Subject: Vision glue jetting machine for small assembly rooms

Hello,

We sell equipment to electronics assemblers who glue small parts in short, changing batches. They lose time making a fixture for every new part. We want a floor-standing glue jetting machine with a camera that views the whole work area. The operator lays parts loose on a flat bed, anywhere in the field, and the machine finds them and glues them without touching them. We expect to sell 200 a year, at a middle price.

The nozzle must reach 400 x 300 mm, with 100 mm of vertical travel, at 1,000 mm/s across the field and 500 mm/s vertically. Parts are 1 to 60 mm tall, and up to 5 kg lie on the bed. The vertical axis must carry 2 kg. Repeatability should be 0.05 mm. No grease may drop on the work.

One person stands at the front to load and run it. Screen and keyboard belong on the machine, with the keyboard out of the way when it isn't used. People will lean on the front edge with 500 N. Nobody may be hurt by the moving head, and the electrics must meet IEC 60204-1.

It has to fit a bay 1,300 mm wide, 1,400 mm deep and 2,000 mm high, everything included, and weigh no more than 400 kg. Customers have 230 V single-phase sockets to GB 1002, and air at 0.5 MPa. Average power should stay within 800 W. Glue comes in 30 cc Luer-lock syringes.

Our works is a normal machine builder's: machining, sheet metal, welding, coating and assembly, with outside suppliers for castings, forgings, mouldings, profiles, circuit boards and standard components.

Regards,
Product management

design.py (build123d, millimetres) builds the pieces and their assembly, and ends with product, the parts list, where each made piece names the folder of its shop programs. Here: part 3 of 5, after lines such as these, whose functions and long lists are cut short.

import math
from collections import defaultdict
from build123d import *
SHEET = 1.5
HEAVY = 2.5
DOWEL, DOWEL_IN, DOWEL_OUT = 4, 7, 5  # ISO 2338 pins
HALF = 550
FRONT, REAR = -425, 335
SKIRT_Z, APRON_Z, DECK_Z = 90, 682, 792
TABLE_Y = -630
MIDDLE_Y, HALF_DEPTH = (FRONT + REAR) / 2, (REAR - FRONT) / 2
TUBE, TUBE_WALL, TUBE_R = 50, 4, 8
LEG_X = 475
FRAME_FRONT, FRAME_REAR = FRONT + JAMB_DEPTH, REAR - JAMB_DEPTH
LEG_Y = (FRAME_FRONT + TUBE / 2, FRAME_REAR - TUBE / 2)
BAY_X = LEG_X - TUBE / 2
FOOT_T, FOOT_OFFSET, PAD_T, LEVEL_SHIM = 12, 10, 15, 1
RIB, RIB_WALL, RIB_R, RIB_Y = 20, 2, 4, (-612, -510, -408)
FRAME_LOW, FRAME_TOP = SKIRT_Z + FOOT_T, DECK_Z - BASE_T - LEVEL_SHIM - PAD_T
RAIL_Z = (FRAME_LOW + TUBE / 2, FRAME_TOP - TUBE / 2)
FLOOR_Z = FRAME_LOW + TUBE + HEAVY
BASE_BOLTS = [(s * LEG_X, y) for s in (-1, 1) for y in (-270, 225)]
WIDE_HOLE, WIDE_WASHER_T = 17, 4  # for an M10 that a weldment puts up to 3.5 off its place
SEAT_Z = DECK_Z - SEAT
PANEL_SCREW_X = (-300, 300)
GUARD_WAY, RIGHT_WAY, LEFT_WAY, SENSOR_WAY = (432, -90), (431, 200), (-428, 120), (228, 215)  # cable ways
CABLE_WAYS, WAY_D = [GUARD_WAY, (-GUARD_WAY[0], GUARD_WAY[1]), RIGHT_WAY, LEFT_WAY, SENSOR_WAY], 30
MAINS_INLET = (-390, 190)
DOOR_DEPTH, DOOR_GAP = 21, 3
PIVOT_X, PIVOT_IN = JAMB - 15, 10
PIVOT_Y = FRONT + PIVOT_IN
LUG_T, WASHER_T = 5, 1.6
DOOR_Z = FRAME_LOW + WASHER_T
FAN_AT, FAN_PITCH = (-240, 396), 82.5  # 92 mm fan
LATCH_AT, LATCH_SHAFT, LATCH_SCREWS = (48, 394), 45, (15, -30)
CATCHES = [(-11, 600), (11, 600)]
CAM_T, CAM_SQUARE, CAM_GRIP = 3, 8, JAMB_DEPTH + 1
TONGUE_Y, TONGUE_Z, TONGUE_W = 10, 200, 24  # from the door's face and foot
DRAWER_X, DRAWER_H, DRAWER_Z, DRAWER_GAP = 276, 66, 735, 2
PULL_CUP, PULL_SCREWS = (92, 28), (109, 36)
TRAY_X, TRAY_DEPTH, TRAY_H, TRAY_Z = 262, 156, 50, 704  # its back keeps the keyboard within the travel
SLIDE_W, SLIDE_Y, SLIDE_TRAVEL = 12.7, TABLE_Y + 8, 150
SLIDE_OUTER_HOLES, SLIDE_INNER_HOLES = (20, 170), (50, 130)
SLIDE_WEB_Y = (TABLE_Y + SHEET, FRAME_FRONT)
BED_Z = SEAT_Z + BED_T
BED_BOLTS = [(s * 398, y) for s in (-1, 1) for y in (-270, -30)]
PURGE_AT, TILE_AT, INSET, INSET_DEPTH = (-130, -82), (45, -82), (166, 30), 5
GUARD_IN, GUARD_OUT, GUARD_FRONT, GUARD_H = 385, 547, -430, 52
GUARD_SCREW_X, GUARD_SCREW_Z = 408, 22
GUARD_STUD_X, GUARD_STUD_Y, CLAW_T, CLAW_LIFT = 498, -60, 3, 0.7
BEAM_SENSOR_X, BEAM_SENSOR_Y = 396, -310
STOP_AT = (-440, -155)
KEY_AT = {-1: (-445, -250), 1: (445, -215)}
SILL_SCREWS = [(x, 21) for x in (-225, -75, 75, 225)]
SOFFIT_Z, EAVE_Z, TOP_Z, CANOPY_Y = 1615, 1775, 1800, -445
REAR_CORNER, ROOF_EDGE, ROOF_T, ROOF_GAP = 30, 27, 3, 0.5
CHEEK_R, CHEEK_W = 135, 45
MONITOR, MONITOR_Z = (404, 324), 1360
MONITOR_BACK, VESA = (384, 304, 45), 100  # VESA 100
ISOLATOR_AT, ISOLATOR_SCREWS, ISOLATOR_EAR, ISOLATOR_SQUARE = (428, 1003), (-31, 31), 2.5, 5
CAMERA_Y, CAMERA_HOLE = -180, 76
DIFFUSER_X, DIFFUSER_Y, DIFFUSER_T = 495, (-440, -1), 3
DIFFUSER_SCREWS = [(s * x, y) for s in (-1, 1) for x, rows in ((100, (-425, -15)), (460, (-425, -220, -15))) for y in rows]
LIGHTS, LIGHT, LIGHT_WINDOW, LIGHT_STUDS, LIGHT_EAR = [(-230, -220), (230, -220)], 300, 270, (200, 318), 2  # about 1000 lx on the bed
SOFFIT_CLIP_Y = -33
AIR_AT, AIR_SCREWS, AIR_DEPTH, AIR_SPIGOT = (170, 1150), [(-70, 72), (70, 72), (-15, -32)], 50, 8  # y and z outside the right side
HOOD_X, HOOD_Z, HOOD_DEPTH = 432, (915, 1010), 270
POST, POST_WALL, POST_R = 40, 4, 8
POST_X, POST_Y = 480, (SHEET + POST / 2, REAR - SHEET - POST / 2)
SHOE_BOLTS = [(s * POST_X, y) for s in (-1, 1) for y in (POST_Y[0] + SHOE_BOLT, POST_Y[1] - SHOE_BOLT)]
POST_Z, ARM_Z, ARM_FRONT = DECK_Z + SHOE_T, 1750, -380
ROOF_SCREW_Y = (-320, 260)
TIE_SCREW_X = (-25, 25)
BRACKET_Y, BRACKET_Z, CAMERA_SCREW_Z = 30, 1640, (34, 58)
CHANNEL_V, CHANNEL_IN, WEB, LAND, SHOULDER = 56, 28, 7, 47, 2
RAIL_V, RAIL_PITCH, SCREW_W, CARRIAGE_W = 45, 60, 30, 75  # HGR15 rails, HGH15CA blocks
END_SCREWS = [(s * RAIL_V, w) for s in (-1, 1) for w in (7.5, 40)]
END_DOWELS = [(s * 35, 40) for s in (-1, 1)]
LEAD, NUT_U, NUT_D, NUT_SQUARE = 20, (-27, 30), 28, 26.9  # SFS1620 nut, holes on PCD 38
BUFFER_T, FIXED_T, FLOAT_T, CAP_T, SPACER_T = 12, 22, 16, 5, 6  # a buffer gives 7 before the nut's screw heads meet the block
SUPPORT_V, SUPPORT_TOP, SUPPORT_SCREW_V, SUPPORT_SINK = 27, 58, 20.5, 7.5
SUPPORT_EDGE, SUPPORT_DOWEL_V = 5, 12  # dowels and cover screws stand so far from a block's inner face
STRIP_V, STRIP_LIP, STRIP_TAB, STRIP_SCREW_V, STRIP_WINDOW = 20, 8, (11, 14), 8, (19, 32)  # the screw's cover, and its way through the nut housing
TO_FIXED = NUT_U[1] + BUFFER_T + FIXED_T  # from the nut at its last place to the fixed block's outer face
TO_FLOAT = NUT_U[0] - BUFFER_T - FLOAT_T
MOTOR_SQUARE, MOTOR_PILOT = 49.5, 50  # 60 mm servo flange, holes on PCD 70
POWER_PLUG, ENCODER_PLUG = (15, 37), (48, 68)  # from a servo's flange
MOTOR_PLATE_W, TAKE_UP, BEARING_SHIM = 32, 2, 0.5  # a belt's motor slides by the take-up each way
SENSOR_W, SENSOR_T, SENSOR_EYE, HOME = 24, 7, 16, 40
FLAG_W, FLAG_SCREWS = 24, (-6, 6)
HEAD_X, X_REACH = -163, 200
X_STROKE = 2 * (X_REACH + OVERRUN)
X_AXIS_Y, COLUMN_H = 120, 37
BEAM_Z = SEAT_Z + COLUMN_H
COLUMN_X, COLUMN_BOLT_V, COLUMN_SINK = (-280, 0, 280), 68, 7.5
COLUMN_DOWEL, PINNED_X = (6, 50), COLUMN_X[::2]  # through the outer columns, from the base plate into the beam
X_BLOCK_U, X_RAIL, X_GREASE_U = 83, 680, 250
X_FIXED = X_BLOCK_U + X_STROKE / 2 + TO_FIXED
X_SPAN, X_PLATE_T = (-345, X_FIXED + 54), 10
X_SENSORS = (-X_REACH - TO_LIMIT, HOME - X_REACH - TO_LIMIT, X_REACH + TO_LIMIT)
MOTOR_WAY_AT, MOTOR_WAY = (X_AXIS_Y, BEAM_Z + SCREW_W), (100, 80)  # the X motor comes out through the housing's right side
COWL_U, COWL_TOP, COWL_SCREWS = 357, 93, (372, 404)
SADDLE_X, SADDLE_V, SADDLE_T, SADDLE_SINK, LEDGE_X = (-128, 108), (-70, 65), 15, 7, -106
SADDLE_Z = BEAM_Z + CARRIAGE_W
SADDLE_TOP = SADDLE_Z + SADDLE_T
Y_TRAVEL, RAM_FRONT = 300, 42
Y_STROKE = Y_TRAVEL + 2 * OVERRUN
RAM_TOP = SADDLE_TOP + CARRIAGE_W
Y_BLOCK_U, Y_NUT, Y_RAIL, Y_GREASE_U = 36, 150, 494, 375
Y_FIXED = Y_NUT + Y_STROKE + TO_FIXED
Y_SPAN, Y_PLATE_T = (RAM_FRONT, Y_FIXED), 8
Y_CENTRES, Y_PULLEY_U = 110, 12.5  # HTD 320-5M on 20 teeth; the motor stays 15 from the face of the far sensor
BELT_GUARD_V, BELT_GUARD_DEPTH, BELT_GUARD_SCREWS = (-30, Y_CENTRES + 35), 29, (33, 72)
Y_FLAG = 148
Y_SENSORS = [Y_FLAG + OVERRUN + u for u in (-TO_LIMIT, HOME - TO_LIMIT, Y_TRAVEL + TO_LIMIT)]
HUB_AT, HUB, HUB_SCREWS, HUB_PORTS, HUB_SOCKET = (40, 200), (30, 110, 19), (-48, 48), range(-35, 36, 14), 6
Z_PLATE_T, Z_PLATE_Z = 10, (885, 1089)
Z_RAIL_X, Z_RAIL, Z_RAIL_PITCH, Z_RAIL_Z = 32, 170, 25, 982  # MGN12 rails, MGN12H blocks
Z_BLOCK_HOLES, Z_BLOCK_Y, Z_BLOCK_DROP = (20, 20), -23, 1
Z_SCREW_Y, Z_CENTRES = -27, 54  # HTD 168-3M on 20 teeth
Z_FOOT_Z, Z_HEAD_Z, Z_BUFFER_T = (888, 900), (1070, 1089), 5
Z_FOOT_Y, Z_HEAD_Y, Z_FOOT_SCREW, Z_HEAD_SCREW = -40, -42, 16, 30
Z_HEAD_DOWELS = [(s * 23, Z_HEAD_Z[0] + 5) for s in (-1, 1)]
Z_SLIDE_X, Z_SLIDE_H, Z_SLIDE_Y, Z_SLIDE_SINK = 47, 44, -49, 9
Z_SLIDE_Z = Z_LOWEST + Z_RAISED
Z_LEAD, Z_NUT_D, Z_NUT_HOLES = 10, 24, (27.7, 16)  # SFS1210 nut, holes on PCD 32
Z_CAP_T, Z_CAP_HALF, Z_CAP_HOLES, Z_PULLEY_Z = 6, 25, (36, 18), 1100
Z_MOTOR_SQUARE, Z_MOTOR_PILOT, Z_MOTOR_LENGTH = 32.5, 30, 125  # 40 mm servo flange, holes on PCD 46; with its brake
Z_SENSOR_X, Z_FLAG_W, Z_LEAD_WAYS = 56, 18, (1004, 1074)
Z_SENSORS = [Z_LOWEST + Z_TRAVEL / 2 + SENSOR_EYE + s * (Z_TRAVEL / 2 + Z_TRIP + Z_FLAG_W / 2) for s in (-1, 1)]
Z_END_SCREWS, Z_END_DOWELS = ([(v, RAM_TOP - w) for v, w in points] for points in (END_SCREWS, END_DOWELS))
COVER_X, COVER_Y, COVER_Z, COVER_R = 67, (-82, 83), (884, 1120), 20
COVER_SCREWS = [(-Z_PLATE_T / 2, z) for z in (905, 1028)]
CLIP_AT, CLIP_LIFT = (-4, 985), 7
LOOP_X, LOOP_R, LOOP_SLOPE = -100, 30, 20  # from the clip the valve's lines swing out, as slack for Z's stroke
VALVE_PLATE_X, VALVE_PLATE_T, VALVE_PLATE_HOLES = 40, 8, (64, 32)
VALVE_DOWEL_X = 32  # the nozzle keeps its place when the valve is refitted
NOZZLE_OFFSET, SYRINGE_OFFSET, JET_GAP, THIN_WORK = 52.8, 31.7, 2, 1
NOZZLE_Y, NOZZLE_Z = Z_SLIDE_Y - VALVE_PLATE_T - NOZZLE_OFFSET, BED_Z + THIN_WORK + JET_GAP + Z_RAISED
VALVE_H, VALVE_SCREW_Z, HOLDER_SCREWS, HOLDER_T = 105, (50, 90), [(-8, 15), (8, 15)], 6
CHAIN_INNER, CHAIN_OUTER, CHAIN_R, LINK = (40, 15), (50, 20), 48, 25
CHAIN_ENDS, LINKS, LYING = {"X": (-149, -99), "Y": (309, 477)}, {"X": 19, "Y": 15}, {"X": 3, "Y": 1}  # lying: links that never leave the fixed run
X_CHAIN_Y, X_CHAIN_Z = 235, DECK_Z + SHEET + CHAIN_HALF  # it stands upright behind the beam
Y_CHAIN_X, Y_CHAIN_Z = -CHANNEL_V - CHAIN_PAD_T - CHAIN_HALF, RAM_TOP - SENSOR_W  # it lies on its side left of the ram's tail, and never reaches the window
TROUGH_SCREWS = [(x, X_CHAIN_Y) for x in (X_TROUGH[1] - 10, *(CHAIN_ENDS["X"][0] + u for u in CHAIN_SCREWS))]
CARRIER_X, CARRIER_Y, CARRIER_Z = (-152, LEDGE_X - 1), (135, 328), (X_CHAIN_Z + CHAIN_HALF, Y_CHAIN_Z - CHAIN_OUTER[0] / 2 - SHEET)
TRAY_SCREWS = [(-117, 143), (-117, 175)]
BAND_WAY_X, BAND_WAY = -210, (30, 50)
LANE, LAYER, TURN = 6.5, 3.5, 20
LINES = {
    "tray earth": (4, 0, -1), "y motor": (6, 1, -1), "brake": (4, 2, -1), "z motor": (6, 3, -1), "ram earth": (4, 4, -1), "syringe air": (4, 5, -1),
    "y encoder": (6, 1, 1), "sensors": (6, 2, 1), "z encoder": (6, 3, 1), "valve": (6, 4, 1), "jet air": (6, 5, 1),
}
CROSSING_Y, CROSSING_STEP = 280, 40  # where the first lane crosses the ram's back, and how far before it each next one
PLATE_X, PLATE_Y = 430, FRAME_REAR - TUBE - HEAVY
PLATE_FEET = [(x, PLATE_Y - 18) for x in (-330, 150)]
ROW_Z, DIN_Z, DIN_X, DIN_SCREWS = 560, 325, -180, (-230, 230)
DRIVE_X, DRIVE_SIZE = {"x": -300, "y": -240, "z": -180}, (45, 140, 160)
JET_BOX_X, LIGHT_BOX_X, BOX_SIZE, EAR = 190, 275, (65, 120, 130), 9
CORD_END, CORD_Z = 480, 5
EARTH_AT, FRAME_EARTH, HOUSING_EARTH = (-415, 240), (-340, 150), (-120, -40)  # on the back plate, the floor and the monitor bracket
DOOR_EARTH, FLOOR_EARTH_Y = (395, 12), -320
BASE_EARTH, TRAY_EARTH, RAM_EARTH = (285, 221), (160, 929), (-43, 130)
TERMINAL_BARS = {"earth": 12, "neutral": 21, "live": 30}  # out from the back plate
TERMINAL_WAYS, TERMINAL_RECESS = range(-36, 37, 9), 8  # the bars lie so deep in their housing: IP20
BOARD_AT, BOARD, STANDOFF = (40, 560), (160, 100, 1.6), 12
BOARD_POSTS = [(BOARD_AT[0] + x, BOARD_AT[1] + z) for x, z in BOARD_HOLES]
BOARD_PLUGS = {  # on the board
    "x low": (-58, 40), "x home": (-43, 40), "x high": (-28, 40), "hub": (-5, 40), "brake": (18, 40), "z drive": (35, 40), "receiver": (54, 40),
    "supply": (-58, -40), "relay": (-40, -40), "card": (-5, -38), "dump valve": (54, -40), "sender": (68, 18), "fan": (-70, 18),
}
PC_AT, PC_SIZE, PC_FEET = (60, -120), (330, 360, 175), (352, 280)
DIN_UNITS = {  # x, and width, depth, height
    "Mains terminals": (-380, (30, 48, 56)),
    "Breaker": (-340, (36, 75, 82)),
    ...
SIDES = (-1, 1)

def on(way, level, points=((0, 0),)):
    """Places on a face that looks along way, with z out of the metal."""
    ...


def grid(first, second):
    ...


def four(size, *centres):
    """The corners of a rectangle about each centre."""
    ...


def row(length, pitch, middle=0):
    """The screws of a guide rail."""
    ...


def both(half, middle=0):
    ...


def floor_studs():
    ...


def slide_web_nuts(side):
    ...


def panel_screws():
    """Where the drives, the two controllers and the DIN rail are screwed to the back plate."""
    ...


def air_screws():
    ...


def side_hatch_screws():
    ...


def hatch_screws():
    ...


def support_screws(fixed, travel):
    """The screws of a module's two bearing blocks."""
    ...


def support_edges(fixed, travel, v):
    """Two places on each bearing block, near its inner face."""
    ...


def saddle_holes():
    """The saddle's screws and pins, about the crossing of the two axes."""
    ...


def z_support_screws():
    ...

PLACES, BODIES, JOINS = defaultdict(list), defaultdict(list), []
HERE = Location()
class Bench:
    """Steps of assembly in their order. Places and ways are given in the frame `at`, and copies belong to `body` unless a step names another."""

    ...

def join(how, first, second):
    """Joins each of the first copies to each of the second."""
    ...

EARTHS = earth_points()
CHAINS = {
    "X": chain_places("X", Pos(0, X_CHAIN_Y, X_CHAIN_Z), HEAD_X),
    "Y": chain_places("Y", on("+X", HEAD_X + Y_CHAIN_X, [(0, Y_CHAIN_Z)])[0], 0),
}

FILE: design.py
def build_cabinet(shop):
    """The welded frame, skins and table; MIG on the tubes, stitched TIG on the sheet."""
    rails = {}

    def ring(front_z, z):
        rails[z] = [shop.put("Front rail", Pos(0, LEG_Y[0], front_z)), shop.put("Rear rail", Pos(0, LEG_Y[1], z)), *shop.put("Side rail", on("+Z", z, grid(both(LEG_X), [MIDDLE_Y])))]
        for rail, ends in zip(rails[z], (legs[0::2], legs[1::2], legs[:2], legs[2:])):
            join("weld", rail, ends)
        return rails[z]

    corners = grid(both(LEG_X), LEG_Y)
    legs = shop.put("Leg", on("+Z", FRAME_LOW, corners))
    soles = [Pos(*corner, SKIRT_Z) * Rot(0, 0, turn) for corner, turn in zip(corners, (90, 180, 0, -90))]
    for plate, leg in zip(shop.put("Foot plate", soles, "-Z"), legs):
        join("weld", plate, leg)
    low = ring(RAIL_Z[0], RAIL_Z[0])
    bench = Bench()
    floor = bench.put("Floor", Pos(0, 0, FLOOR_Z))
    bench.clinch("Clinch nut M5", floor, "-Z", FLOOR_Z - HEAVY, four(PC_FEET, PC_AT) + PLATE_FEET)
    bench.clinch("Earth stud", floor, "+Z", FLOOR_Z - HEAVY, floor_studs())
    shop.take("floor", bench, travel=650)
    join("weld", floor, low)
    high = ring(APRON_Z + TUBE / 2, RAIL_Z[1])
    pads = shop.put("Pad", on("+Z", FRAME_TOP, BASE_BOLTS))
    join("weld", pads[:2], high[2])
    join("weld", pads[2:], high[3])
    for rail, z in ((low[0], FRAME_LOW), (high[0], APRON_Z)):
        join("weld", shop.put("Hinge lug", [Pos(s * PIVOT_X, PIVOT_Y, z - LUG_T / 2) * Rot(0, 90 - 90 * s, 0) for s in SIDES], "-Y"), rail)
    join("weld", shop.put("Mullion", Pos(0, FRAME_FRONT, 0), "-Y"), [low[0], high[0]])
    skins = [shop.put("Side skin", Pos(0, MIDDLE_Y, SKIRT_Z) * Rot(0, 0, turn), way) for turn, way in ((180, "-X"), (0, "+X"))]
    join("weld", skins[0], legs[:2])
    join("weld", skins[1], legs[2:])
    deck = shop.put("Deck", Pos(0, 0, DECK_Z))
    join("weld", deck, skins)
    join("weld", shop.put("Guard tab", on("+Z", DECK_Z, grid(both(GUARD_SCREW_X), [GUARD_FRONT + SHEET]))), deck)
    ribs, webs = shop.put("Deck rib", on("+Z", DECK_Z - SHEET - RIB / 2, grid([0], RIB_Y)), "-Y"), []
    join("weld", ribs, deck)
    join("weld", ribs[-1], skins)
    for hand, side in zip(("left", "right"), SIDES):
        bench = Bench(at=Pos(side * (TRAY_X + SLIDE_W), sum(SLIDE_WEB_Y) / 2, DRAWER_Z) * Rot(0, 0, 90 - 90 * side))
        webs.append(bench.put("Slide web"))
        bench.clinch("Clinch nut M4", webs[-1], "+X", HEAVY, slide_web_nuts(side))
        shop.take(f"{hand} web", bench, "-Y", 240)
    under = shop.put("Under plate", Pos(0, 0, APRON_Z), "-Y")
    join("weld", webs, [*ribs, under, high[0]])
    join("weld", under, skins)
    join("weld", shop.put("Apron", Pos(0, 0, APRON_Z), "-Y"), [deck, under])
    for k, sole in enumerate(soles, 1):
        foot = Bench(at=sole * Pos(FOOT_OFFSET, FOOT_OFFSET, -SKIRT_Z))
        foot.put("Foot")
        foot.put("Nut M16", on("-Z", SKIRT_Z))
        shop.take(f"foot {k}", foot, "-Z")


def fit_controls(shop):
    shop.screw("Gland", "+Z", FLOOR_Z, [MAINS_INLET])
    shop.screw("Gland nut", "-Z", FLOOR_Z - HEAVY, [MAINS_INLET])
    shop.earth([EARTHS[name] for name in ("frame", "left floor", "right floor")], "+Z", then=[(0, 50, 0), (0, 0, 700)])
    shop.clip("Leg-1", "+X", -BAY_X, grid(LEG_Y[:1], (420, 620)), "Y")
    plate, at = Bench(at=Pos(0, PLATE_Y, 0)), panel_screws()
    back = plate.put("Back plate")
    plate.clinch("Clinch nut M4", back, "+Y", HEAVY, sum(at.values(), []))
    plate.clinch("Earth stud", back, "-Y", HEAVY, [EARTH_AT])
    plate.clinch("Standoff", back, "-Y", HEAVY, BOARD_POSTS)
    plate.put("Interface board", on("-Y", HEAVY - STANDOFF, [BOARD_AT]), "-Y")
    plate.screw("Screw M3x8", "-Y", HEAVY - STANDOFF - BOARD[2], BOARD_POSTS)
    plate.earth([EARTHS["back plate"]], "-Y")
    rail = plate.put("DIN rail", Pos(DIN_X, 0, DIN_Z), "-Y")
    plate.screw("Button screw M4x6", "-Y", -1, at["rail"])
    for name, (x, _) in DIN_UNITS.items():
        bars = [("Terminal bar", Pos(x, -out, DIN_Z)) for out in TERMINAL_BARS.values() if name == "Power terminals"]
        join("clamp", plate.unit("+X", (name, Pos(x, 0, DIN_Z)), *bars, travel=110 - x)[0], rail)
    plate.put("Drive 400 W", [Pos(DRIVE_X[axis], 0, ROW_Z) for axis in "xy"], "-Y")
    for name, x in (("Drive 100 W", DRIVE_X["z"]), ("Jet controller", JET_BOX_X), ("Light controller", LIGHT_BOX_X)):
        plate.put(name, Pos(x, 0, ROW_Z), "-Y")
    plate.screw("Screw M4x8", "-Y", -3, at["drives"] + at["boxes"])
    shop.take("back plate", plate, "-Y", 10, [(0, 0, 700)])
    shop.screw("Button screw M5x8", "+Z", FLOOR_Z + HEAVY, PLATE_FEET, then=[(0, -150, 0), (0, 0, 700)])
    shop.screw("Button screw M4x8", "-Y", PLATE_Y, grid(PANEL_SCREW_X, RAIL_Z[1:]))
    shop.put("Computer", Pos(*PC_AT, FLOOR_Z), travel=700)
    shop.screw("Button screw M5x8", "+Z", FLOOR_Z + 2, four(PC_FEET, PC_AT))
    shop.put("Levelling shim", on("+Z", FRAME_TOP + PAD_T, BASE_BOLTS))  # picked to bring the plate flush with the deck, free of twist
    base = shop.put("Base plate", Pos(0, 0, DECK_Z))
    shop.screw("Wide washer", "+Z", DECK_Z, BASE_BOLTS)
    shop.screw("Screw M10x35", "+Z", DECK_Z + WIDE_WASHER_T, BASE_BOLTS)
    join("press", shop.put("Grommet", on("+Z", DECK_Z, CABLE_WAYS)), base)
    join("press", shop.put("Band grommet", Pos(BAND_WAY_X, X_CHAIN_Y, DECK_Z)), base)
    shop.earth([EARTHS["base"]], "+Z", "Button screw M5x10")


def along(u, v=0):
    """A place on a module's screw axis, or beside it, with z toward the drive."""
    return on("+X", u, [(v, SCREW_W)])[0]


def build_module(axis, at, base, body, carriage, rail, blocks, nut, fixed, travel, sensors):
    """A channel with its rails, blocks, ball screw, bearings, cover and sensors."""
    rotor, far = f"{axis.lower()} screw", fixed - TO_FIXED - travel + TO_FLOAT
    spindle = Bench(body, at)
    shaft, _ = spindle.unit("+Z", (f"{axis} ball screw", Pos(fixed, 0, SCREW_W), rotor), (f"{axis} ball nut", Pos(nut, 0, SCREW_W), carriage))
    spindle.put("Nut housing", Pos(nut, 0, SCREW_W), "-X", carriage, 150)
    spindle.screw("Screw M5x20", "+X", nut + NUT_U[1], four((NUT_SQUARE, NUT_SQUARE), (0, SCREW_W)), carriage)
    buffer = spindle.put("Buffer", along(fixed - FIXED_T - BUFFER_T), "+X", travel=80)
    housing = spindle.put("Fixed block", Pos(fixed, 0, SCREW_W), "+X", travel=80)
    join("glue", buffer, housing)
    spindle.put("Bearing shim", along(fixed - 16 - BEARING_SHIM), "+X")  # picked by a depth gauge, so that the cap closes the outer rings and with them the pair's preload
    for u in (fixed - 16, fixed - 8):
        spindle.bearing(7001, along(u), "+X", rotor, shaft)
    spindle.put("Bearing spacer", along(fixed), "+X", rotor)
    spindle.put("Lock nut M12", along(fixed + SPACER_T), "+X", rotor)
    spindle.put(f"{axis} screw cover", Pos(fixed, 0, 0), "-X", travel=fixed - far)
    buffer = spindle.put("Buffer", along(far + FLOAT_T), "-X")
    housing = spindle.put("Floating block", Pos(far, 0, SCREW_W), "-X")
    join("glue", buffer, housing)
    spindle.bearing(6000, along(far + 1), "-X", rotor, shaft)
    join("snap", spindle.put("Circlip 10", along(far), "-X", rotor), shaft)

    module, (length, middle) = Bench(body, at), rail
    module.dowel(module.put(base), "+Z", WEB, support_edges(fixed, travel, SUPPORT_DOWEL_V))
    module.put(f"{axis} rail", on("+Z", LAND, grid([middle], both(RAIL_V))))
    module.screw("Screw M4x20", "+Z", LAND + 9.7, grid(row(length, RAIL_PITCH, middle), both(RAIL_V)))
    module.take(f"{axis} spindle", spindle)
    module.screw("Screw M5x50", "+Z", SUPPORT_TOP - SUPPORT_SINK, support_screws(fixed, travel))
    module.screw("Button screw M3x6", "+Z", SUPPORT_TOP + SHEET, support_edges(fixed, travel, STRIP_SCREW_V))
    for u, way in zip(blocks, ("-X", "+X")):
        module.put("Guide block", on("+Z", LAND, grid([u], both(RAIL_V))), way, carriage, length)
    module.put("Travel sensor", [place * Rot(0, 0, 180) for place in on("+Y", CHANNEL_V, grid(sensors, [SENSOR_W]))], "+Y")
    module.screw("Screw M3x10", "+Y", CHANNEL_V + SENSOR_T - 3, grid(sensors, [SENSOR_W]))
    return module


X_FRAME = Pos(0, X_AXIS_Y, BEAM_Z)
Y_FRAME = Plane((HEAD_X, 0, RAM_TOP), x_dir=(0, 1, 0), z_dir=(0, 0, -1)).location
Z_FRAME = Pos(HEAD_X, RAM_FRONT, 0)


def fit_x_axis(shop):
    x = build_module("X", X_FRAME, "X beam", "frame", "saddle", (X_RAIL, 0), both(X_BLOCK_U, HEAD_X), HEAD_X + X_BLOCK_U, X_FIXED, X_STROKE, X_SENSORS)
    x.put("Bearing cap", Pos(X_FIXED, 0, SCREW_W), "+X")
    x.screw("Screw M4x12", "+X", X_FIXED + CAP_T, four((NUT_SQUARE, NUT_SQUARE), (0, SCREW_W)))
    coupling = x.put("Coupling", along(X_FIXED + 15), "+X", "x screw")
    face = X_SPAN[1] + X_PLATE_T
    x.dowel("X beam-1", "+X", X_SPAN[1], END_DOWELS)
    x.put("X motor plate", Pos(X_SPAN[1], 0, 0), "+X")
    x.screw("Screw M6x20", "+X", face, END_SCREWS)
    _, rotor = x.unit("+X", ("Servo stator", Pos(face, 0, SCREW_W)), ("Servo rotor", Pos(face, 0, SCREW_W), "x screw"))
    join("clamp", coupling, ["X ball screw-1", rotor])  # by its own two screws, which aren't drawn
    x.screw("Screw M5x16", "+X", face + 7, four((MOTOR_SQUARE, MOTOR_SQUARE), (0, SCREW_W)))
    x.put("Coupling cowl")
    for way, side in (("-Y", -1), ("+Y", 1)):
        x.screw("Screw M3x8", way, side * (CHANNEL_V + SHEET), grid(COWL_SCREWS, [SENSOR_W]))
    for k, u in enumerate(COLUMN_X, 1):
        post = Bench(at=X_FRAME * Pos(u, 0, -COLUMN_H))
        column = post.put("Column")
        if u in PINNED_X:
            join("press", post.put("Dowel 6x50", Pos(0, 0, -DOWEL_IN)), column)
        x.take(f"column {k}", post, "-Z")
    x.screw("Screw M6x40", "-Z", COLUMN_SINK - COLUMN_H, grid(COLUMN_X, both(RAIL_V)))
    shop.take("X axis", x)
    shop.screw("Screw M8x40", "+Z", BEAM_Z - COLUMN_SINK, grid(COLUMN_X, both(COLUMN_BOLT_V, X_AXIS_Y)))
    shop.put("X trough", Pos(0, 0, DECK_Z))
    shop.screw("Button screw M3x6", "+Z", DECK_Z + SHEET, TROUGH_SCREWS[:1])
    shop.chain_end(CHAINS["X"]["fixed"], "+Z")
    shop.put("X chain", CHAINS["X"]["bend"], "+Z", "x chain")


def fit_pulley(bench, piece, place, way, bore, m, screw_ways, body):
    """A pulley with one set screw on the shaft's flat, and one a quarter turn further."""
    bench.put(piece, place, way, body)
    for side, flat, screw_way in zip(("+X", "+Y"), (0.5, 0), screw_ways):
        bench.put(f"Set screw M{m}", place * on(side, bore / 2 - flat + m + 1, [(0, m)])[0], screw_way, body, 12)


def fit_y_axis(shop):
    y = build_module("Y", Y_FRAME, "Ram", "ram", "saddle", (Y_RAIL, sum(Y_SPAN) / 2), both(Y_BLOCK_U, X_AXIS_Y), Y_NUT, Y_FIXED, Y_STROKE, Y_SENSORS)
    y.dowel("Ram-1", "-X", RAM_FRONT, END_DOWELS)
    y.put("Y motor plate", Pos(Y_FIXED, 0, 0), "+X")
    y.screw("Screw M6x20", "+X", Y_FIXED + Y_PLATE_T, END_SCREWS)
    y.screw("Screw M4x16", "+X", Y_FIXED + Y_PLATE_T, four((NUT_SQUARE, NUT_SQUARE), (0, SCREW_W)))
    motor = Pos(Y_FIXED, Y_CENTRES, SCREW_W) * Rot(0, 180, 0)
    y.unit("-X", ("Servo stator", motor), ("Servo rotor", motor, "y motor"))
    bolts = four((MOTOR_SQUARE, MOTOR_SQUARE), (Y_CENTRES, SCREW_W))
    y.screw("Screw M5x25", "-X", Y_FIXED - 7, bolts)
    y.screw("Washer M5", "+X", Y_FIXED + Y_PLATE_T, bolts)
    y.screw("Locking nut M5", "+X", Y_FIXED + Y_PLATE_T + 1, bolts)
    fit_pulley(y, "Y screw pulley", along(Y_FIXED + Y_PULLEY_U), "+X", 10, 4, ("+Y", "+Z"), "y screw")
    fit_pulley(y, "Y motor pulley", along(Y_FIXED + Y_PULLEY_U, Y_CENTRES), "+X", 14, 4, ("+Y", "+Z"), "y motor")
    y.belt("Y belt", along(Y_FIXED + Y_PULLEY_U + 10))
    tail = Y_FIXED + Y_PLATE_T + BELT_GUARD_DEPTH
    y.put("Guard spacer", [along(Y_FIXED + Y_PLATE_T, v) for v in BELT_GUARD_SCREWS], "+X")
    y.put("Belt guard", Pos(tail, 0, SCREW_W) * Rot(0, 0, 90), "+X")
    y.screw("Screw M4x35", "+X", tail, grid(BELT_GUARD_SCREWS, [SCREW_W]))

    y.at = Pos(HEAD_X, 0, 0)
    at = {key: [(a, b + X_AXIS_Y) for a, b in points] for key, points in saddle_holes().items()}
    plate = Bench("saddle", y.at)
    saddle = plate.put("Saddle", Pos(0, X_AXIS_Y, SADDLE_Z))
    plate.dowel(saddle, "-Z", SADDLE_Z, at["x pins"])
    plate.dowel(saddle, "+Z", SADDLE_TOP, at["y pins"])
    y.take("saddle", plate, "-Z")
    y.screw("Screw M4x12", "-Z", SADDLE_Z + SADDLE_SINK, at["y blocks"], "saddle")
    y.screw("Screw M5x16", "-Z", SADDLE_Z + SADDLE_SINK, at["y nut"], "saddle")  # a nut housing is tightened last, where its ball screw puts it
    y.put("Chain pad", on("-X", -CHANNEL_V, [(CHAIN_ENDS["Y"][1], Y_CHAIN_Z)]), "-X")
    y.chain_end(CHAINS["Y"]["moving"], "-X")
    shop.take("Y axis", y)

    carrier = Bench("saddle", y.at)
    tray = carrier.put("Cable tray")
    carrier.clinch("Earth stud", tray, "-X", CARRIER_X[0] + HEAVY, [TRAY_EARTH])
    join("weld", carrier.put("Y trough"), tray)
    carrier.chain_end(CHAINS["X"]["moving"], "-Z", HEAVY)
    carrier.chain_end(CHAINS["Y"]["fixed"], "+X", SHEET)
    carrier.earth([EARTHS["tray"]], "-X")

    top = Bench("saddle", y.at)
    top.steps = shop.steps
    top.screw("Screw M4x12", "+Z", SADDLE_TOP - SADDLE_SINK, at["x blocks"])
    top.screw("Screw M5x16", "+Z", SADDLE_TOP - SADDLE_SINK, at["x nut"])
    edge, level = X_AXIS_Y + SADDLE_V[1], SADDLE_Z + SADDLE_T / 2
    top.put("X flag", Pos(0, edge, level), "+Y")
    top.screw("Screw M3x8", "+Y", edge + SHEET, grid(FLAG_SCREWS, [level]))
    top.put("Y flag", Pos(X_BLOCK_U, Y_FLAG, SADDLE_TOP))
    top.screw("Screw M3x8", "+Z", SADDLE_TOP + SHEET, at["flag"])
    top.take("cable tray", carrier, "+Y", 300)
    top.screw("Screw M4x10", "+Z", CARRIER_Z[0] + HEAVY, TRAY_SCREWS)
    shop.put("Y chain", CHAINS["Y"]["bend"], "+Z", "y chain")
    top.body = "ram"
    top.put("Sensor hub", Pos(*HUB_AT, RAM_TOP))
    top.screw("Screw M4x25", "+Z", RAM_TOP + HUB[2], [(HUB_AT[0], HUB_AT[1] + u) for u in HUB_SCREWS])
    top.earth([EARTHS["ram"]], "+Z", "Button screw M5x10")
    top.clip("Ram-1", "+Z", RAM_TOP, [(0, CROSSING_Y)], "Y")
    top.clip("Ram-1", "+Z", RAM_TOP, [(0, Y_NUT)], "X")

def fit_z_axis(shop):
    def upright(z):
        return Pos(0, Z_SCREW_Y, z)

    spindle, top = Bench("ram", Z_FRAME), Z_SLIDE_Z + Z_SLIDE_H / 2
    shaft, _ = spindle.unit("+Z", ("Z ball screw", upright(0), "z screw"), ("Z ball nut", upright(top), "slide"))
    slide = Bench("slide", Z_FRAME * Pos(0, 0, Z_SLIDE_Z))
    slide.dowel(slide.put("Z slide"), "-Y", Z_SLIDE_Y, grid(both(VALVE_DOWEL_X), [0]))
    spindle.take("Z slide", slide, "-Z", 130)
    spindle.screw("Button screw M4x20", "+Z", top + 10, four(Z_NUT_HOLES, (0, Z_SCREW_Y)), "slide")
    buffer = spindle.put("Z buffer", upright(Z_HEAD_Z[0] - Z_BUFFER_T))
    housing = spindle.put("Z head block")
    join("glue", buffer, housing)
    spindle.put("Z bearing shim", upright(Z_HEAD_Z[1] - 14 - BEARING_SHIM))
    for down in (14, 7):
        spindle.bearing(708, upright(Z_HEAD_Z[1] - down), "+Z", "z screw", shaft)
    spindle.put("Z spacer", upright(Z_HEAD_Z[1]), "+Z", "z screw")
    spindle.put("Lock nut M8", upright(Z_HEAD_Z[1] + Z_CAP_T), "+Z", "z screw")
    buffer = spindle.put("Z buffer", upright(Z_FOOT_Z[1]), "-Z")
    housing = spindle.put("Z foot block", HERE, "-Z")
    join("glue", buffer, housing)
    spindle.bearing(626, upright(Z_FOOT_Z[0] + 1), "-Z", "z screw", shaft)
    join("snap", spindle.put("Circlip 6", upright(Z_FOOT_Z[0] + 0.3), "-Z", "z screw"), shaft)

    drive, motor_y = Bench("ram", Z_FRAME), Z_SCREW_Y + Z_CENTRES
    drive.put("Z motor plate", upright(Z_HEAD_Z[1]))
    motor = Pos(0, motor_y, Z_HEAD_Z[1]) * Rot(0, 90, 0)
    drive.unit("-Z", ("Z servo stator", motor), ("Z servo rotor", motor, "z motor"))
    bolts = four((Z_MOTOR_SQUARE, Z_MOTOR_SQUARE), (0, motor_y))
    drive.screw("Screw M4x20", "-Z", Z_HEAD_Z[1] - 4, bolts)
    drive.screw("Washer M4", "+Z", Z_HEAD_Z[1] + Z_CAP_T, bolts)
    drive.screw("Locking nut M4", "+Z", Z_HEAD_Z[1] + Z_CAP_T + 0.8, bolts)

    z = Bench("ram", Z_FRAME)
    z.steps = shop.steps
    plate = Bench("ram", Z_FRAME)
    plate.dowel(plate.put("Z plate"), "-Y", -Z_PLATE_T, Z_HEAD_DOWELS)
    z.take("Z plate", plate, "-Y")
    z.screw("Screw M6x16", "-Y", 6.5 - Z_PLATE_T, Z_END_SCREWS)
    z.put("Z rail", [place * Rot(0, 0, 90) for place in on("-Y", -Z_PLATE_T, grid(both(Z_RAIL_X), [Z_RAIL_Z]))], "-Y")
    z.screw("Screw M3x10", "-Y", -Z_PLATE_T - 3.5, grid(both(Z_RAIL_X), row(Z_RAIL, Z_RAIL_PITCH, Z_RAIL_Z)))
    z.put("Z guide block", [place * Rot(0, 0, 90) for place in on("-Y", -Z_PLATE_T, grid(both(Z_RAIL_X), [Z_SLIDE_Z - Z_BLOCK_DROP]))], "-Z", "slide", 100)
    z.put("Travel sensor", [place * Rot(0, 0, 180) for place in on("-Y", -Z_PLATE_T, grid([Z_SENSOR_X], Z_SENSORS))], "-Y")
    z.screw("Screw M3x10", "-Y", 3 - Z_PLATE_T - SENSOR_T, grid([Z_SENSOR_X], Z_SENSORS))
    z.take("Z spindle", spindle, "-Y")
    foot, head = z_support_screws()
    z.screw("Screw M5x40", "-Y", Z_HEAD_Y, head)
    z.screw("Screw M3x20", "-Y", Z_SLIDE_Y + Z_SLIDE_SINK, four(Z_BLOCK_HOLES, *grid(both(Z_RAIL_X), [Z_SLIDE_Z - Z_BLOCK_DROP])), "slide")
    z.screw("Screw M5x40", "-Y", Z_FOOT_Y, foot)  # last, where the ball screw puts the block
    z.put("Z flag", Pos(0, 0, Z_SLIDE_Z), "+X", "slide")
    z.screw("Screw M3x8", "+X", Z_SLIDE_X + SHEET, grid([Z_BLOCK_Y - 9], both(3.5, Z_SLIDE_Z)), "slide")
    z.take("Z drive", drive, travel=140)
    z.screw("Screw M4x12", "+Z", Z_HEAD_Z[1] + Z_CAP_T, four(Z_CAP_HOLES, (0, Z_SCREW_Y)))
    fit_pulley(z, "Z screw pulley", upright(Z_PULLEY_Z) * Rot(0, 0, -90), "+Z", 6, 3, ("-Y", "+X"), "z screw")
    fit_pulley(z, "Z motor pulley", Pos(0, motor_y, Z_PULLEY_Z) * Rot(0, 0, 90), "+Z", 8, 3, ("+Y", "-X"), "z motor")
    z.belt("Z belt", upright(Z_PULLEY_Z + 8) * Rot(0, 0, 90))

    cover = Bench("ram", Z_FRAME)
    wrap = cover.put("Cover wrap")
    join("weld", cover.put("Cover baffle", Pos(0, 0, Z_HEAD_Z[1] + Z_CAP_T / 2), "-X", travel=140), wrap)
    for way, side in (("-X", -1), ("+X", 1)):
        join("weld", cover.put("Cover side", Pos(side * (COVER_X - SHEET / 2), 0, 0), way), wrap)
    z.take("head cover", cover, travel=260)
    for way, side in (("-X", -1), ("+X", 1)):
        z.screw("Button screw M4x8", way, side * COVER_X, COVER_SCREWS)
    z.clip("Cover side-1", "-X", -COVER_X, [CLIP_AT], "Z")

    valve = Bench("slide", Z_FRAME * Pos(0, NOZZLE_Y, NOZZLE_Z))
    _, fluid, *_ = valve.unit("+Z", ("Valve body", HERE), ("Fluid body", HERE), ("Nozzle", HERE), ("Micrometer", Pos(0, 0, VALVE_H)))
    valve.put("Valve plate", Pos(0, NOZZLE_OFFSET + VALVE_PLATE_T, 0), "+Y")
    valve.screw("Screw M4x12", "+Y", NOZZLE_OFFSET + VALVE_PLATE_T - 4.5, grid([0], VALVE_SCREW_Z))
    valve.put("Syringe holder", Pos(0, 0, VALVE_H))
    valve.screw("Screw M4x12", "+Z", VALVE_H + HOLDER_T, HOLDER_SCREWS)
    join("press", valve.put("Syringe", Pos(0, -SYRINGE_OFFSET, 0)), fluid)  # a Luer lock, which a half turn frees
    z.take("valve", valve, "-Y")
    z.screw("Screw M4x16", "-Y", Z_SLIDE_Y - VALVE_PLATE_T, four(VALVE_PLATE_HOLES, (0, Z_SLIDE_Z)), "slide")


def fit_bed(shop):
    shop.put("Sill", Pos(0, 0, DECK_Z))
    shop.screw("Button screw M5x10", "+Z", DECK_Z + HEAVY, SILL_SCREWS)
    bed = shop.put("Bed", Pos(0, 0, SEAT_Z))
    shop.screw("Screw M6x25", "+Z", BED_Z, BED_BOLTS)
    join("rests", shop.put("Purge tray", Pos(*PURGE_AT, BED_Z - INSET_DEPTH)), bed)
    join("glue", shop.put("Calibration tile", Pos(*TILE_AT, BED_Z - INSET_DEPTH)), bed)
    shop.put("Beam sensor", on("+Z", BED_Z, grid(both(BEAM_SENSOR_X), [BEAM_SENSOR_Y])))
    shop.screw("Screw M3x10", "+Z", BED_Z + 4, grid(both(BEAM_SENSOR_X), both(9, BEAM_SENSOR_Y)))


def fit_housing(shop):
    top = Bench()
    arms = top.put("Canopy arm", on("+Z", ARM_Z, grid(both(POST_X), [0])))
    join("weld", top.put("Canopy tie", [Pos(0, CAMERA_Y + BRACKET_Y + HEAVY + POST / 2, ARM_Z) * Rot(0, 0, 180), Pos(0, POST_Y[1], ARM_Z)]), arms)
    posts = []
    for piece, y, turn in (("Front post", POST_Y[0], 0), ("Rear post", POST_Y[1], 180)):
        posts.append(top.put(piece, on("+Z", POST_Z, grid(both(POST_X), [y])), "-Z"))
        shoes = top.put("Shoe", [Pos(x, y, DECK_Z) * Rot(0, 0, turn) for x in both(POST_X)], "-Z")
        for post, arm, shoe in zip(posts[-1], arms, shoes):
            join("weld", post, [arm, shoe])
    wall = top.put("Front wall", HERE, "-Y")
    join("weld", wall, posts[0])
    bench = Bench(at=Pos(0, 0, MONITOR_Z))
    bracket = bench.put("Monitor bracket")
    bench.clinch("Earth stud", bracket, "+Y", MONITOR_BACK[2], [HOUSING_EARTH])
    top.take("monitor bracket", bench, "+Y")
    join("weld", bracket, wall)
    bench = Bench(at=Pos(0, 0, SOFFIT_Z))
    soffit = bench.put("Soffit")
    bench.clinch("Clinch nut M4", soffit, "+Z", SHEET, DIFFUSER_SCREWS)
    bench.clinch("Light stud", soffit, "+Z", 0, four(LIGHT_STUDS, *LIGHTS))
    top.take("soffit", bench, "-Y")
    join("weld", soffit, wall)
    bench = Bench()
    sides = [top.put("Left side", HERE, "-X"), bench.put("Right side")]
    bench.clinch("Clinch nut M4", sides[1], "-X", HALF - SHEET, air_screws() + side_hatch_screws())
    top.take("right side", bench, "+X")
    for sheet, side, post in zip(sides, SIDES, posts[1]):
        join("weld", sheet, [wall, soffit, post])
        plate = top.put("Cheek plate", Pos(side * (HALF - CHEEK_W + SHEET / 2), 0, SOFFIT_Z), "-Y")
        join("weld", plate, [wall, soffit])
        join("weld", top.put("Cheek strip", Pos(side * (HALF - CHEEK_W / 2), 0, SOFFIT_Z), "-Y"), [plate, sheet])
    join("weld", top.put("Fascia", Pos(0, 0, SOFFIT_Z), "-Y"), sides + [soffit])
    top.clip(wall, "+Y", SHEET, grid(LEFT_WAY[:1], (920, 1180, 1560)), "X")
    top.clip(soffit, "+Z", SOFFIT_Z + SHEET, grid((-380, -210), [SOFFIT_CLIP_Y]), "Y")
    top.earth([EARTHS["housing"]], "+Y")
    shop.take("housing", top, travel=360)
    for side, bolts in zip(SIDES, (SHOE_BOLTS[:2], SHOE_BOLTS[2:])):
        for piece, level in (("Wide washer", POST_Z), ("Screw M10x25", POST_Z + WIDE_WASHER_T)):
            shop.screw(piece, "+Z", level, bolts, then=[(0, 0, 350), (-100 * side, 0, 0), (0, 400, 0)])
    shop.put("Air set", Pos(HALF, *AIR_AT) * Rot(0, 0, 90), "+X")
    shop.screw("Screw M4x8", "+X", HALF + 3, air_screws())
    shop.put("Light panel", on("+Z", SOFFIT_Z + SHEET, LIGHTS), "+Z", travel=30, then=[(0, 310, 0), (0, 0, 200)])
    shop.screw("Nut M5", "+Z", SOFFIT_Z + SHEET + LIGHT_EAR, four(LIGHT_STUDS, *LIGHTS))
    shop.put("Diffuser", Pos(0, 0, SOFFIT_Z), "-Z", travel=20, then=[(0, -500, 0)])
    shop.screw("Diffuser washer", "-Z", SOFFIT_Z - DIFFUSER_T, DIFFUSER_SCREWS)
    shop.screw("Button screw M4x8", "-Z", SOFFIT_Z - DIFFUSER_T - 0.8, DIFFUSER_SCREWS)

    eye = Bench(at=Pos(0, CAMERA_Y, BRACKET_Z))
    eye.put("Camera bracket")
    eye.put("Camera")
    eye.screw("Screw M4x10", "+Y", BRACKET_Y + HEAVY, grid([0], CAMERA_SCREW_Z))
    shop.take("camera", eye, "-Y", 10, [(0, 0, 180)])
    shop.screw("Button screw M4x8", "-Y", CAMERA_Y + BRACKET_Y, grid(TIE_SCREW_X, [ARM_Z]))
    shop.put("Roof spacer", on("+Z", ARM_Z + POST / 2, grid(both(POST_X), ROOF_SCREW_Y)))
    shop.put("Roof", Pos(0, 0, EAVE_Z))
    shop.put("Roof sleeve", on("+Z", TOP_Z - ROOF_T, grid(both(POST_X), ROOF_SCREW_Y)))
    shop.screw("Roof washer", "+Z", TOP_Z, grid(both(POST_X), ROOF_SCREW_Y))
    shop.screw("Button screw M4x35", "+Z", TOP_Z + 1, grid(both(POST_X), ROOF_SCREW_Y))
    shop.unit("-Y", ("Monitor", Pos(0, 0, MONITOR_Z)), ("Screen", Pos(0, 0, MONITOR_Z)))
    shop.screw("Screw M4x8", "+Y", MONITOR_BACK[2] + SHEET, four((VESA, VESA), (0, MONITOR_Z)))
    x, z = ISOLATOR_AT
    shop.unit("-Y", ("Isolator plate", Pos(x, 0, z)), ("Isolator knob", Pos(x, 0, z), "isolator"))
    shop.unit("+Y", ("Isolator", Pos(x, SHEET, z)), ("Isolator cam", Pos(x, SHEET, z), "isolator"))
    shop.screw("Screw M4x12", "+Y", SHEET + ISOLATOR_EAR, [(x, z + up) for up in ISOLATOR_SCREWS])


def fit_guards(shop):
    """Each guard slides back onto its stud, and one screw holds it from the front."""
    level = DECK_Z + GUARD_H
    shop.screw("Guard stud", "+Z", DECK_Z, grid(both(GUARD_STUD_X), [GUARD_STUD_Y]))
    for hand, side in zip(("Left", "Right"), SIDES):
        guard = Bench()
        wall = guard.put(f"{hand} guard wall", Pos(0, 0, DECK_Z))
        join("weld", guard.put("Guard claw", Pos(side * GUARD_STUD_X, GUARD_STUD_Y, DECK_Z + CLAW_LIFT + CLAW_T / 2) * Rot(0, 90 - 90 * side, 0)), wall)
        lid = guard.put(f"{hand} guard top", Pos(0, 0, level))
        join("weld", lid, wall)
        join("glue", guard.put("Start key", Pos(*KEY_AT[side], level)), lid)
        if side < 0:
            guard.unit("+Z", ("Stop body", Pos(*STOP_AT, level)), ("Stop button", Pos(*STOP_AT, level), "stop button"))
            guard.screw("Stop nut", "-Z", level - SHEET, [STOP_AT])
        shop.take(f"{hand.lower()} guard", guard, "-Y", 20, [(0, 0, 100)])
    shop.screw("Button screw M5x8", "-Y", GUARD_FRONT, grid(both(GUARD_SCREW_X), [DECK_Z + GUARD_SCREW_Z]))


def fit_drawer(shop):
    for side, inward in zip(SIDES, ("+X", "-X")):
        place = Pos(side * TRAY_X, SLIDE_Y, DRAWER_Z) * Rot(0, 90 - 90 * side, 0)
        shop.unit("-Y", ("Slide outer", place), ("Slide inner", place, "drawer"), travel=230)
        shop.screw("Button screw M4x6", inward, side * (TRAY_X + 11.5), [(SLIDE_Y + y, DRAWER_Z) for y in SLIDE_OUTER_HOLES], then=[(-20 * side, 0, 0), (0, -250, 0)])
    drawer = Bench("drawer", Pos(0, TABLE_Y, DRAWER_Z))
    tray = drawer.put("Drawer tray", Pos(0, SHEET, TRAY_Z - DRAWER_Z))
    join("weld", drawer.put("Drawer front", HERE, "-Y"), tray)
    drawer.put("Pull", HERE, "-Y")
    drawer.screw("Screw M3x8", "-Y", -2, four(PULL_SCREWS))
    drawer.screw("Nut M3", "+Y", SHEET, four(PULL_SCREWS))
    join("rests", drawer.put("Keyboard", Pos(0, TRAY_DEPTH - 70, TRAY_Z + SHEET - DRAWER_Z)), tray)
    shop.take("drawer", drawer, "-Y", 230)
    out = [(0, 0, 15), (0, 300, 0), (0, 0, 100)]  # these go in while the drawer is pulled out
    for side, inward in zip(SIDES, ("+X", "-X")):
        shop.screw("Button screw M4x6", inward, side * (TRAY_X - SHEET), [(SLIDE_Y + y, DRAWER_Z) for y in SLIDE_INNER_HOLES], "drawer", out)


def fit_doors(shop):
    shop.put("Door catch", on("-Y", FRONT + DOOR_DEPTH, CATCHES), "-Y")
    shop.screw("Screw M4x12", "-Y", FRONT + DOOR_DEPTH - 6, CATCHES)
    x, z = LATCH_AT
    for name, side in zip(("left door", "right door"), SIDES):
        door, pivot = Bench(name, Pos(0, FRONT, 0)), [(side * PIVOT_X, PIVOT_Y)]
        leaf = door.put(name.capitalize(), Pos(0, 0, DOOR_Z))
        door.clinch("Earth stud", leaf, "+Z", DOOR_Z, [(side * DOOR_EARTH[0], DOOR_EARTH[1])])
        if side < 0:
            join("weld", door.put("Door tongue", Pos(-DOOR_GAP / 2, TONGUE_Y, DOOR_Z + TONGUE_Z), "+X"), leaf)
            door.put("Fan", Pos(FAN_AT[0], SHEET, FAN_AT[1]), "+Y")
            door.put("Fan guard", Pos(FAN_AT[0], 0, FAN_AT[1]), "-Y")
            door.screw("Screw M4x12", "-Y", -1.6, four((FAN_PITCH, FAN_PITCH), FAN_AT))
            door.clip(leaf, "+Y", SHEET, [(50 - PIVOT_X, FAN_AT[1])], "Z")
        else:
            door.unit("-Y", ("Latch body", Pos(x, 0, z)), ("Latch lever", Pos(x, 0, z + LATCH_SHAFT), "latch"))
            door.screw("Button screw M4x6", "+Y", SHEET, [(x, z + up) for up in LATCH_SCREWS])
        door.earth([EARTHS[name]], "+Z")
        shop.put("Door washer", on("+Z", FRAME_LOW, pivot), "-Y")
        shop.take(name, door, "-Y")
        shop.put("Door pivot", on("+Z", FRAME_LOW, pivot), "+Z", travel=100)
        shop.screw("Door pivot", "-Z", APRON_Z - LUG_T, pivot)
    out = [(0, 120, 0), (0, 0, 400)]  # pivots and cam are screwed on while the door stands open
    shop.put("Latch cam", Pos(x, FRONT + CAM_GRIP, z + LATCH_SHAFT), "+Y", "latch", 20, out)
    shop.screw("Button screw M5x10", "+Y", FRONT + CAM_GRIP + CAM_T, [(x, z + LATCH_SHAFT)], "latch", out)


def close_rear(shop):
    hatch = Bench(at=Pos(0, REAR, 0))
    sheet = hatch.put("Rear hatch")
    wall = hatch.put("Hood wall", Pos(0, 0, HOOD_Z[0]), "+Y")
    join("weld", wall, sheet)
    join("weld", hatch.put("Hood plate", [Pos(0, 0, HOOD_Z[0] - SHEET), Pos(0, 0, HOOD_Z[1])], "+Y"), [wall, sheet])
    shop.take("rear hatch", hatch, "+Y")
    shop.put("Rear panel", Pos(0, FRAME_REAR, 0), "+Y")
    shop.put("Side hatch", Pos(HALF, *MOTOR_WAY_AT), "+X")
    for way, level, screws in (("+Y", REAR, hatch_screws()), ("+Y", FRAME_REAR + SHEET, grid(PANEL_SCREW_X, RAIL_Z)), ("+X", HALF + SHEET, side_hatch_screws())):
        shop.screw("Panel washer", way, level, screws)  # their teeth cut through the coat and earth the panel
        shop.screw("Button screw M4x8", way, level + 0.5, screws)
    shop.put("Mains plug", Pos(MAINS_INLET[0], CORD_END, 0), "+Y")


def lay_out():
    shop = Bench()
    for stage in (build_cabinet, fit_drawer, fit_doors, fit_controls, fit_bed, fit_x_axis, fit_y_axis, fit_z_axis, fit_housing, fit_guards, close_rear):
        stage(shop)
    return shop.steps


def copies(name, piece):
    return [place * piece for place in PLACES[name]]


# Cables and hoses

LEAD_BLACK, LEAD_GREY, HOSE = "black rubber", "dark grey rubber", "#4a4a50 plastic"
CORES = {"live": "#7a4a28 plastic", "neutral": "#2a62c8 plastic", "earth": "#7fa81e plastic"}


def cable(d, finish, *legs):
    """Each leg is a body and the corners of the way on it, rounded to over three diameters or to a fourth number. Between legs the cable hangs free."""
    through = []
    for body, corners in legs:
        points = [Vector(*c[:3]) for c in corners]
        ways = [(b - a).normalized() for a, b in zip(points, points[1:])]
        stations = [(points[0], ways[0])]
        for corner, point, before, after in zip(corners[1:], points[1:], ways, ways[1:]):
            cut = (corner[3] if len(corner) > 3 else 3.3 * d) * math.tan(math.radians(before.get_angle(after)) / 2)
            stations += [(point - before * cut, before), (point + after * cut, after)]
        stations.append((points[-1], ways[-1]))
        stations = stations[:1] + [b for a, b in zip(stations, stations[1:]) if (b[0] - a[0]).length > 0.01]
        through += [[body, [round(v, 2) for v in point], [round(v, 4) for v in way]] for point, way in stations]
    return {"d": d, "finish": finish, "through": through}


def fixed(d, *corners, finish=LEAD_BLACK):
    return cable(d, finish, ("frame", corners))


def at_head(*corners):
    return [(x + HEAD_X, *rest) for x, *rest in corners]


def across(a, z, b):
    """From a up or down to the level z, and along it to b."""
    return [a, (*a[:2], z), (*b[:2], z), b]


def slant(a, levels, b):
    """From a up or down to the first level, aslant to the second, and on to b."""
    return [a, (*a[:2], levels[0]), (*b[:2], levels[1]), b]


def unit_port(x, size, side, k):
    return x + size[0] / 2 - 9, PLATE_Y - 40 - 25 * k, ROW_Z + side * (size[2] / 2 + 10)


def drive_port(axis, side, k):
    return unit_port(DRIVE_X[axis], DRIVE_SIZE, side, k)


def din_port(name, side, right=0, out=20):
    x, size = DIN_UNITS[name]
    return x + right, PLATE_Y - out, DIN_Z + side * (size[2] / 2 - TERMINAL_RECESS * (name == "Power terminals"))


def bar_port(core, side, way):
    return din_port("Power terminals", side, TERMINAL_WAYS[way], TERMINAL_BARS[core])


def to_socket(side):
    """A mains cord's last two corners, into the upper or the lower socket."""
    x, (_, depth, _) = DIN_UNITS["Mains sockets"]
    return [(x, PLATE_Y - depth - out, DIN_Z + 14 * side) for out in (80, 0)]


def link(first, second, side, z, cores=("live", "neutral")):
    """Single cores between two units on the DIN rail, each given with how far right of its middle they land."""
    return [fixed(3, *across(din_port(first[0], side, first[1], TERMINAL_BARS[core]), z, din_port(second[0], side, second[1], TERMINAL_BARS[core])), finish=CORES[core]) for core in cores]


def from_lug(name, reach=15):
    return [tuple((EARTHS[name] * Pos(18 + x, 0, 3)).position) for x in (0, reach)]


def to_board(start, z, plug, out=28):
    x, y, level = BOARD_AT[0] + BOARD_PLUGS[plug][0], PLATE_Y + HEAVY - STANDOFF - BOARD[2], BOARD_AT[1] + BOARD_PLUGS[plug][1]
    return [*across(start, z, (x, y - out, level)), (x, y, level)]


def to_computer(start, x, z):
    return [start, (*start[:2], z), (x, start[1], z), (x, PC_AT[1] + PC_SIZE[1] / 2, z)]


def from_computer(x, z, out=30):
    y = PC_AT[1] + PC_SIZE[1] / 2
    return (x, y, z), (x, y + out, z)


def round_bend(axis, side, out):
    """The leg through a chain's bend, so far beside its middle and outside its pitch line."""
    r = CHAIN_R + out
    return f"{axis.lower()} chain", [(*(CHAINS[axis]["bend"] * Pos(x, side, z)).position, r) for x, z in ((0, -r), (r, -r), (r, r), (0, r))]


def chain_runs():
    strands, d = [], (CHAIN_OUTER[0] - CHAIN_INNER[0]) / 2
    for axis, bodies in (("X", ("frame", "saddle")), ("Y", ("saddle", "ram"))):
        places = CHAINS[axis]
        for end, body, z, links in zip(("fixed", "moving"), bodies, both(CHAIN_R), (LYING[axis], 1)):
            bracket = (places["bend"].inverse() * places[end]).position.X
            for side, k in grid(both((CHAIN_OUTER[0] - d) / 2), range(4)):
                ends = [places["bend"] * Pos(u, side, z + d * (k - 1.5)) for u in (bracket, -LINK * links)]
                way = [round(v) for v in (ends[1].position - ends[0].position).normalized()]
                strands.append({"d": d, "finish": BLACK, "through": [[on_body, [round(v, 2) for v in at.position], way] for on_body, at in zip((body, f"{axis.lower()} chain"), ends)]})
    return strands


def line_source(name, y, out):
    """A line's way from the cabinet or the air set to the X chain's lower run."""
    z = X_CHAIN_Z - CHAIN_R - out
    rise = (BAND_WAY_X + out, y, z, TURN + LAYER - out)
    if name.endswith("air"):
        outlet, x, back, turn = (AIR_AT[0], AIR_AT[1] - out), HALF - 35 + out, y + 2 * TURN, BAND_WAY_X - 25
        return [(HALF - AIR_SPIGOT, *outlet), (x, *outlet), (x, outlet[0], z), (400, outlet[0], z), (330, back, z), (turn, back, z, TURN), (turn, y, z, TURN)]
    if name.endswith("earth"):
        return slant(bar_port("earth", 1, 5 if name == "tray earth" else 6), (380, 450), rise)
    if name == "valve":
        return across(unit_port(JET_BOX_X, BOX_SIZE, 1, 0), 710, rise)
    if name in ("sensors", "brake"):
        return to_board(rise, 690 - 2 * out, "hub" if name == "sensors" else name)[::-1]
    return slant(drive_port(name[0], 1, int(name.endswith("encoder"))), (670, 745), rise)


def line_tail(name, lane, x, z, out):
    """A line's way from the Y chain along the ram: up its left side and over its back, or past the head cover to the valve."""
    top, turn_y = RAM_TOP + CLIP_LIFT * (2 if name == "sensors" else 1), CROSSING_Y - CROSSING_STEP * (lane - 1)
    y, radius = turn_y - out, TURN + LAYER + out
    climb = [(x, turn_y + 32 + 1.5 * (top - z), z), (x, turn_y + 32, top)]
    over = [*climb, (x, y, top, radius)]
    motor_y, plug = RAM_FRONT + Z_SCREW_Y + Z_CENTRES, POWER_PLUG if name.endswith("motor") else ENCODER_PLUG
    beside = 8 if name.endswith("motor") else -8
    if name.startswith("y "):  # they swing out to the motor only where the ram stays behind the window
        right, low, plug_x, plug_z = CHANNEL_V + 13 + out, RAM_TOP - CLIP_LIFT, Y_CENTRES + 36, RAM_TOP - SCREW_W + beside
        return [*over, (right, y, top, radius), (right, turn_y + 30, top), (right, turn_y + 58, low), (right, 406 - out, low), (plug_x, 406 - out, plug_z), (plug_x, Y_FIXED - plug[1], plug_z)]
    if name.startswith("z "):
        return [*over, (beside, y, top), (beside, motor_y + 26, top), (beside, motor_y + 26, Z_HEAD_Z[1] - plug[1])]
    if name == "brake":
        return [*over, (20, y, top), (20, 135, top), (25, 110, top), (25, motor_y, top), (25, motor_y, Z_HEAD_Z[1] - plug[1])]
    if name == "sensors":
        return [*over, (HUB_AT[0] - HUB[0] / 2, y, top)]
    if name == "ram earth":
        return [*climb, (x, turn_y + 22, top), *[(a - HEAD_X, b, c) for a, b, c in from_lug("ram", 8)[::-1]]]
    clip_x, clip_y, level = -COVER_X - CLIP_LIFT, RAM_FRONT + CLIP_AT[0], CLIP_AT[1] + {"syringe air": 7, "valve": 0, "jet air": -7}[name]
    lift = [(x, 225, z), (x, 165, level), (clip_x, 135, level)] if name == "syringe air" else [(x, 150 - lane, z), (clip_x, 90 - lane, level)]
    return [*lift, (clip_x, clip_y - 6, level)]


def slack_loop(y, z, slope=0):
    """The corners of a line's turn beside the head cover: it comes down at the slope, and leaves toward the valve."""
    angle = math.radians(slope)
    return [(LOOP_X, y + LOOP_R * math.cos(angle), z + LOOP_R * math.sin(angle)), (LOOP_X, y, z, LOOP_R)]


def band():
    """Eleven lines run through the X chain to the saddle, and ten of them on through the Y chain to the ram."""
    valve_y, syringe_y = RAM_FRONT + NOZZLE_Y + 4, RAM_FRONT + NOZZLE_Y - SYRINGE_OFFSET
    on_slide = {name: [*slack_loop(valve_y, NOZZLE_Z + z, LOOP_SLOPE), (-26, valve_y, NOZZLE_Z + z)] for name, z in (("valve", 94), ("jet air", 74))}
    on_slide["syringe air"] = [*slack_loop(syringe_y, NOZZLE_Z + 172), (0, syringe_y, NOZZLE_Z + 172), (0, syringe_y, NOZZLE_Z + 157)]
    lines = []
    for name, (d, lane, layer) in LINES.items():
        side, out = LANE * (lane - 2.5), LAYER * layer
        y, z, (low, high), (left, right) = X_CHAIN_Y + side, Y_CHAIN_Z - side, both(CHAIN_R + out, X_CHAIN_Z), both(CHAIN_R - out, Y_CHAIN_X)
        legs = [("frame", [*line_source(name, y, out), (CHAIN_ENDS["X"][0], y, low)]), round_bend("X", side, out)]
        up = at_head((CHAIN_ENDS["X"][1], y, high), (left, y, high, TURN + LAYER - out))
        if name == "tray earth":
            lug, bend = from_lug("tray")
            legs.append(("saddle", [*up, (HEAD_X + left, y, bend[2]), bend, lug]))
        else:
            legs += [
                ("saddle", up + at_head((left, y, z, TURN + LANE * (5 - lane)), (left, CHAIN_ENDS["Y"][0], z))),
                round_bend("Y", -side, -out),
                ("ram", at_head((right, CHAIN_ENDS["Y"][1], z), *line_tail(name, lane, right, z, out))),
            ]
        if name in on_slide:
            legs.append(("slide", at_head(*on_slide[name])))
        lines.append(cable(d, {"air": HOSE, "earth": CORES["earth"]}.get(name.split()[-1], LEAD_BLACK), *legs))
    return lines


def head_leads():
    """From the three Y and two Z sensors to five ports of the hub."""
    x, ports, socket = HUB_AT[0], [HUB_AT[1] + u for u in HUB_PORTS], RAM_TOP + HUB[2] + HUB_SOCKET
    side, lead_z, z, low = CHANNEL_V + SENSOR_T / 2, RAM_TOP - SENSOR_W + 6, Z_LEAD_WAYS[0], RAM_TOP - 6
    ways = {ports[2 * k]: [(side, y, lead_z)] for k, y in enumerate(Y_SENSORS)}
    ways[ports[4]] += [(side, Y_SENSORS[2], low), (side, ports[4], low)]
    sensor_y = RAM_FRONT - Z_PLATE_T - SENSOR_T / 2
    for level, way, port, lane in zip(Z_SENSORS, Z_LEAD_WAYS, (ports[3], ports[1]), (3, 0)):
        down = [(Z_SENSOR_X, RAM_FRONT + 15, way), (Z_SENSOR_X - 3, RAM_FRONT + 35, way), (Z_SENSOR_X - 3, RAM_FRONT + 35, z)] if way > z else []
        ways[port] = [(Z_SENSOR_X, sensor_y, level + 6), (Z_SENSOR_X, sensor_y, way), *down, (Z_SENSOR_X - 3 + lane, 128, z), (side + 4 + lane, 144, z), (side + 4 + lane, port, z)]
    return [cable(2.5, LEAD_GREY, ("ram", at_head(*way[:-1], *across(way[-1], socket + 10, (x, port, socket))))) for port, way in ways.items()]
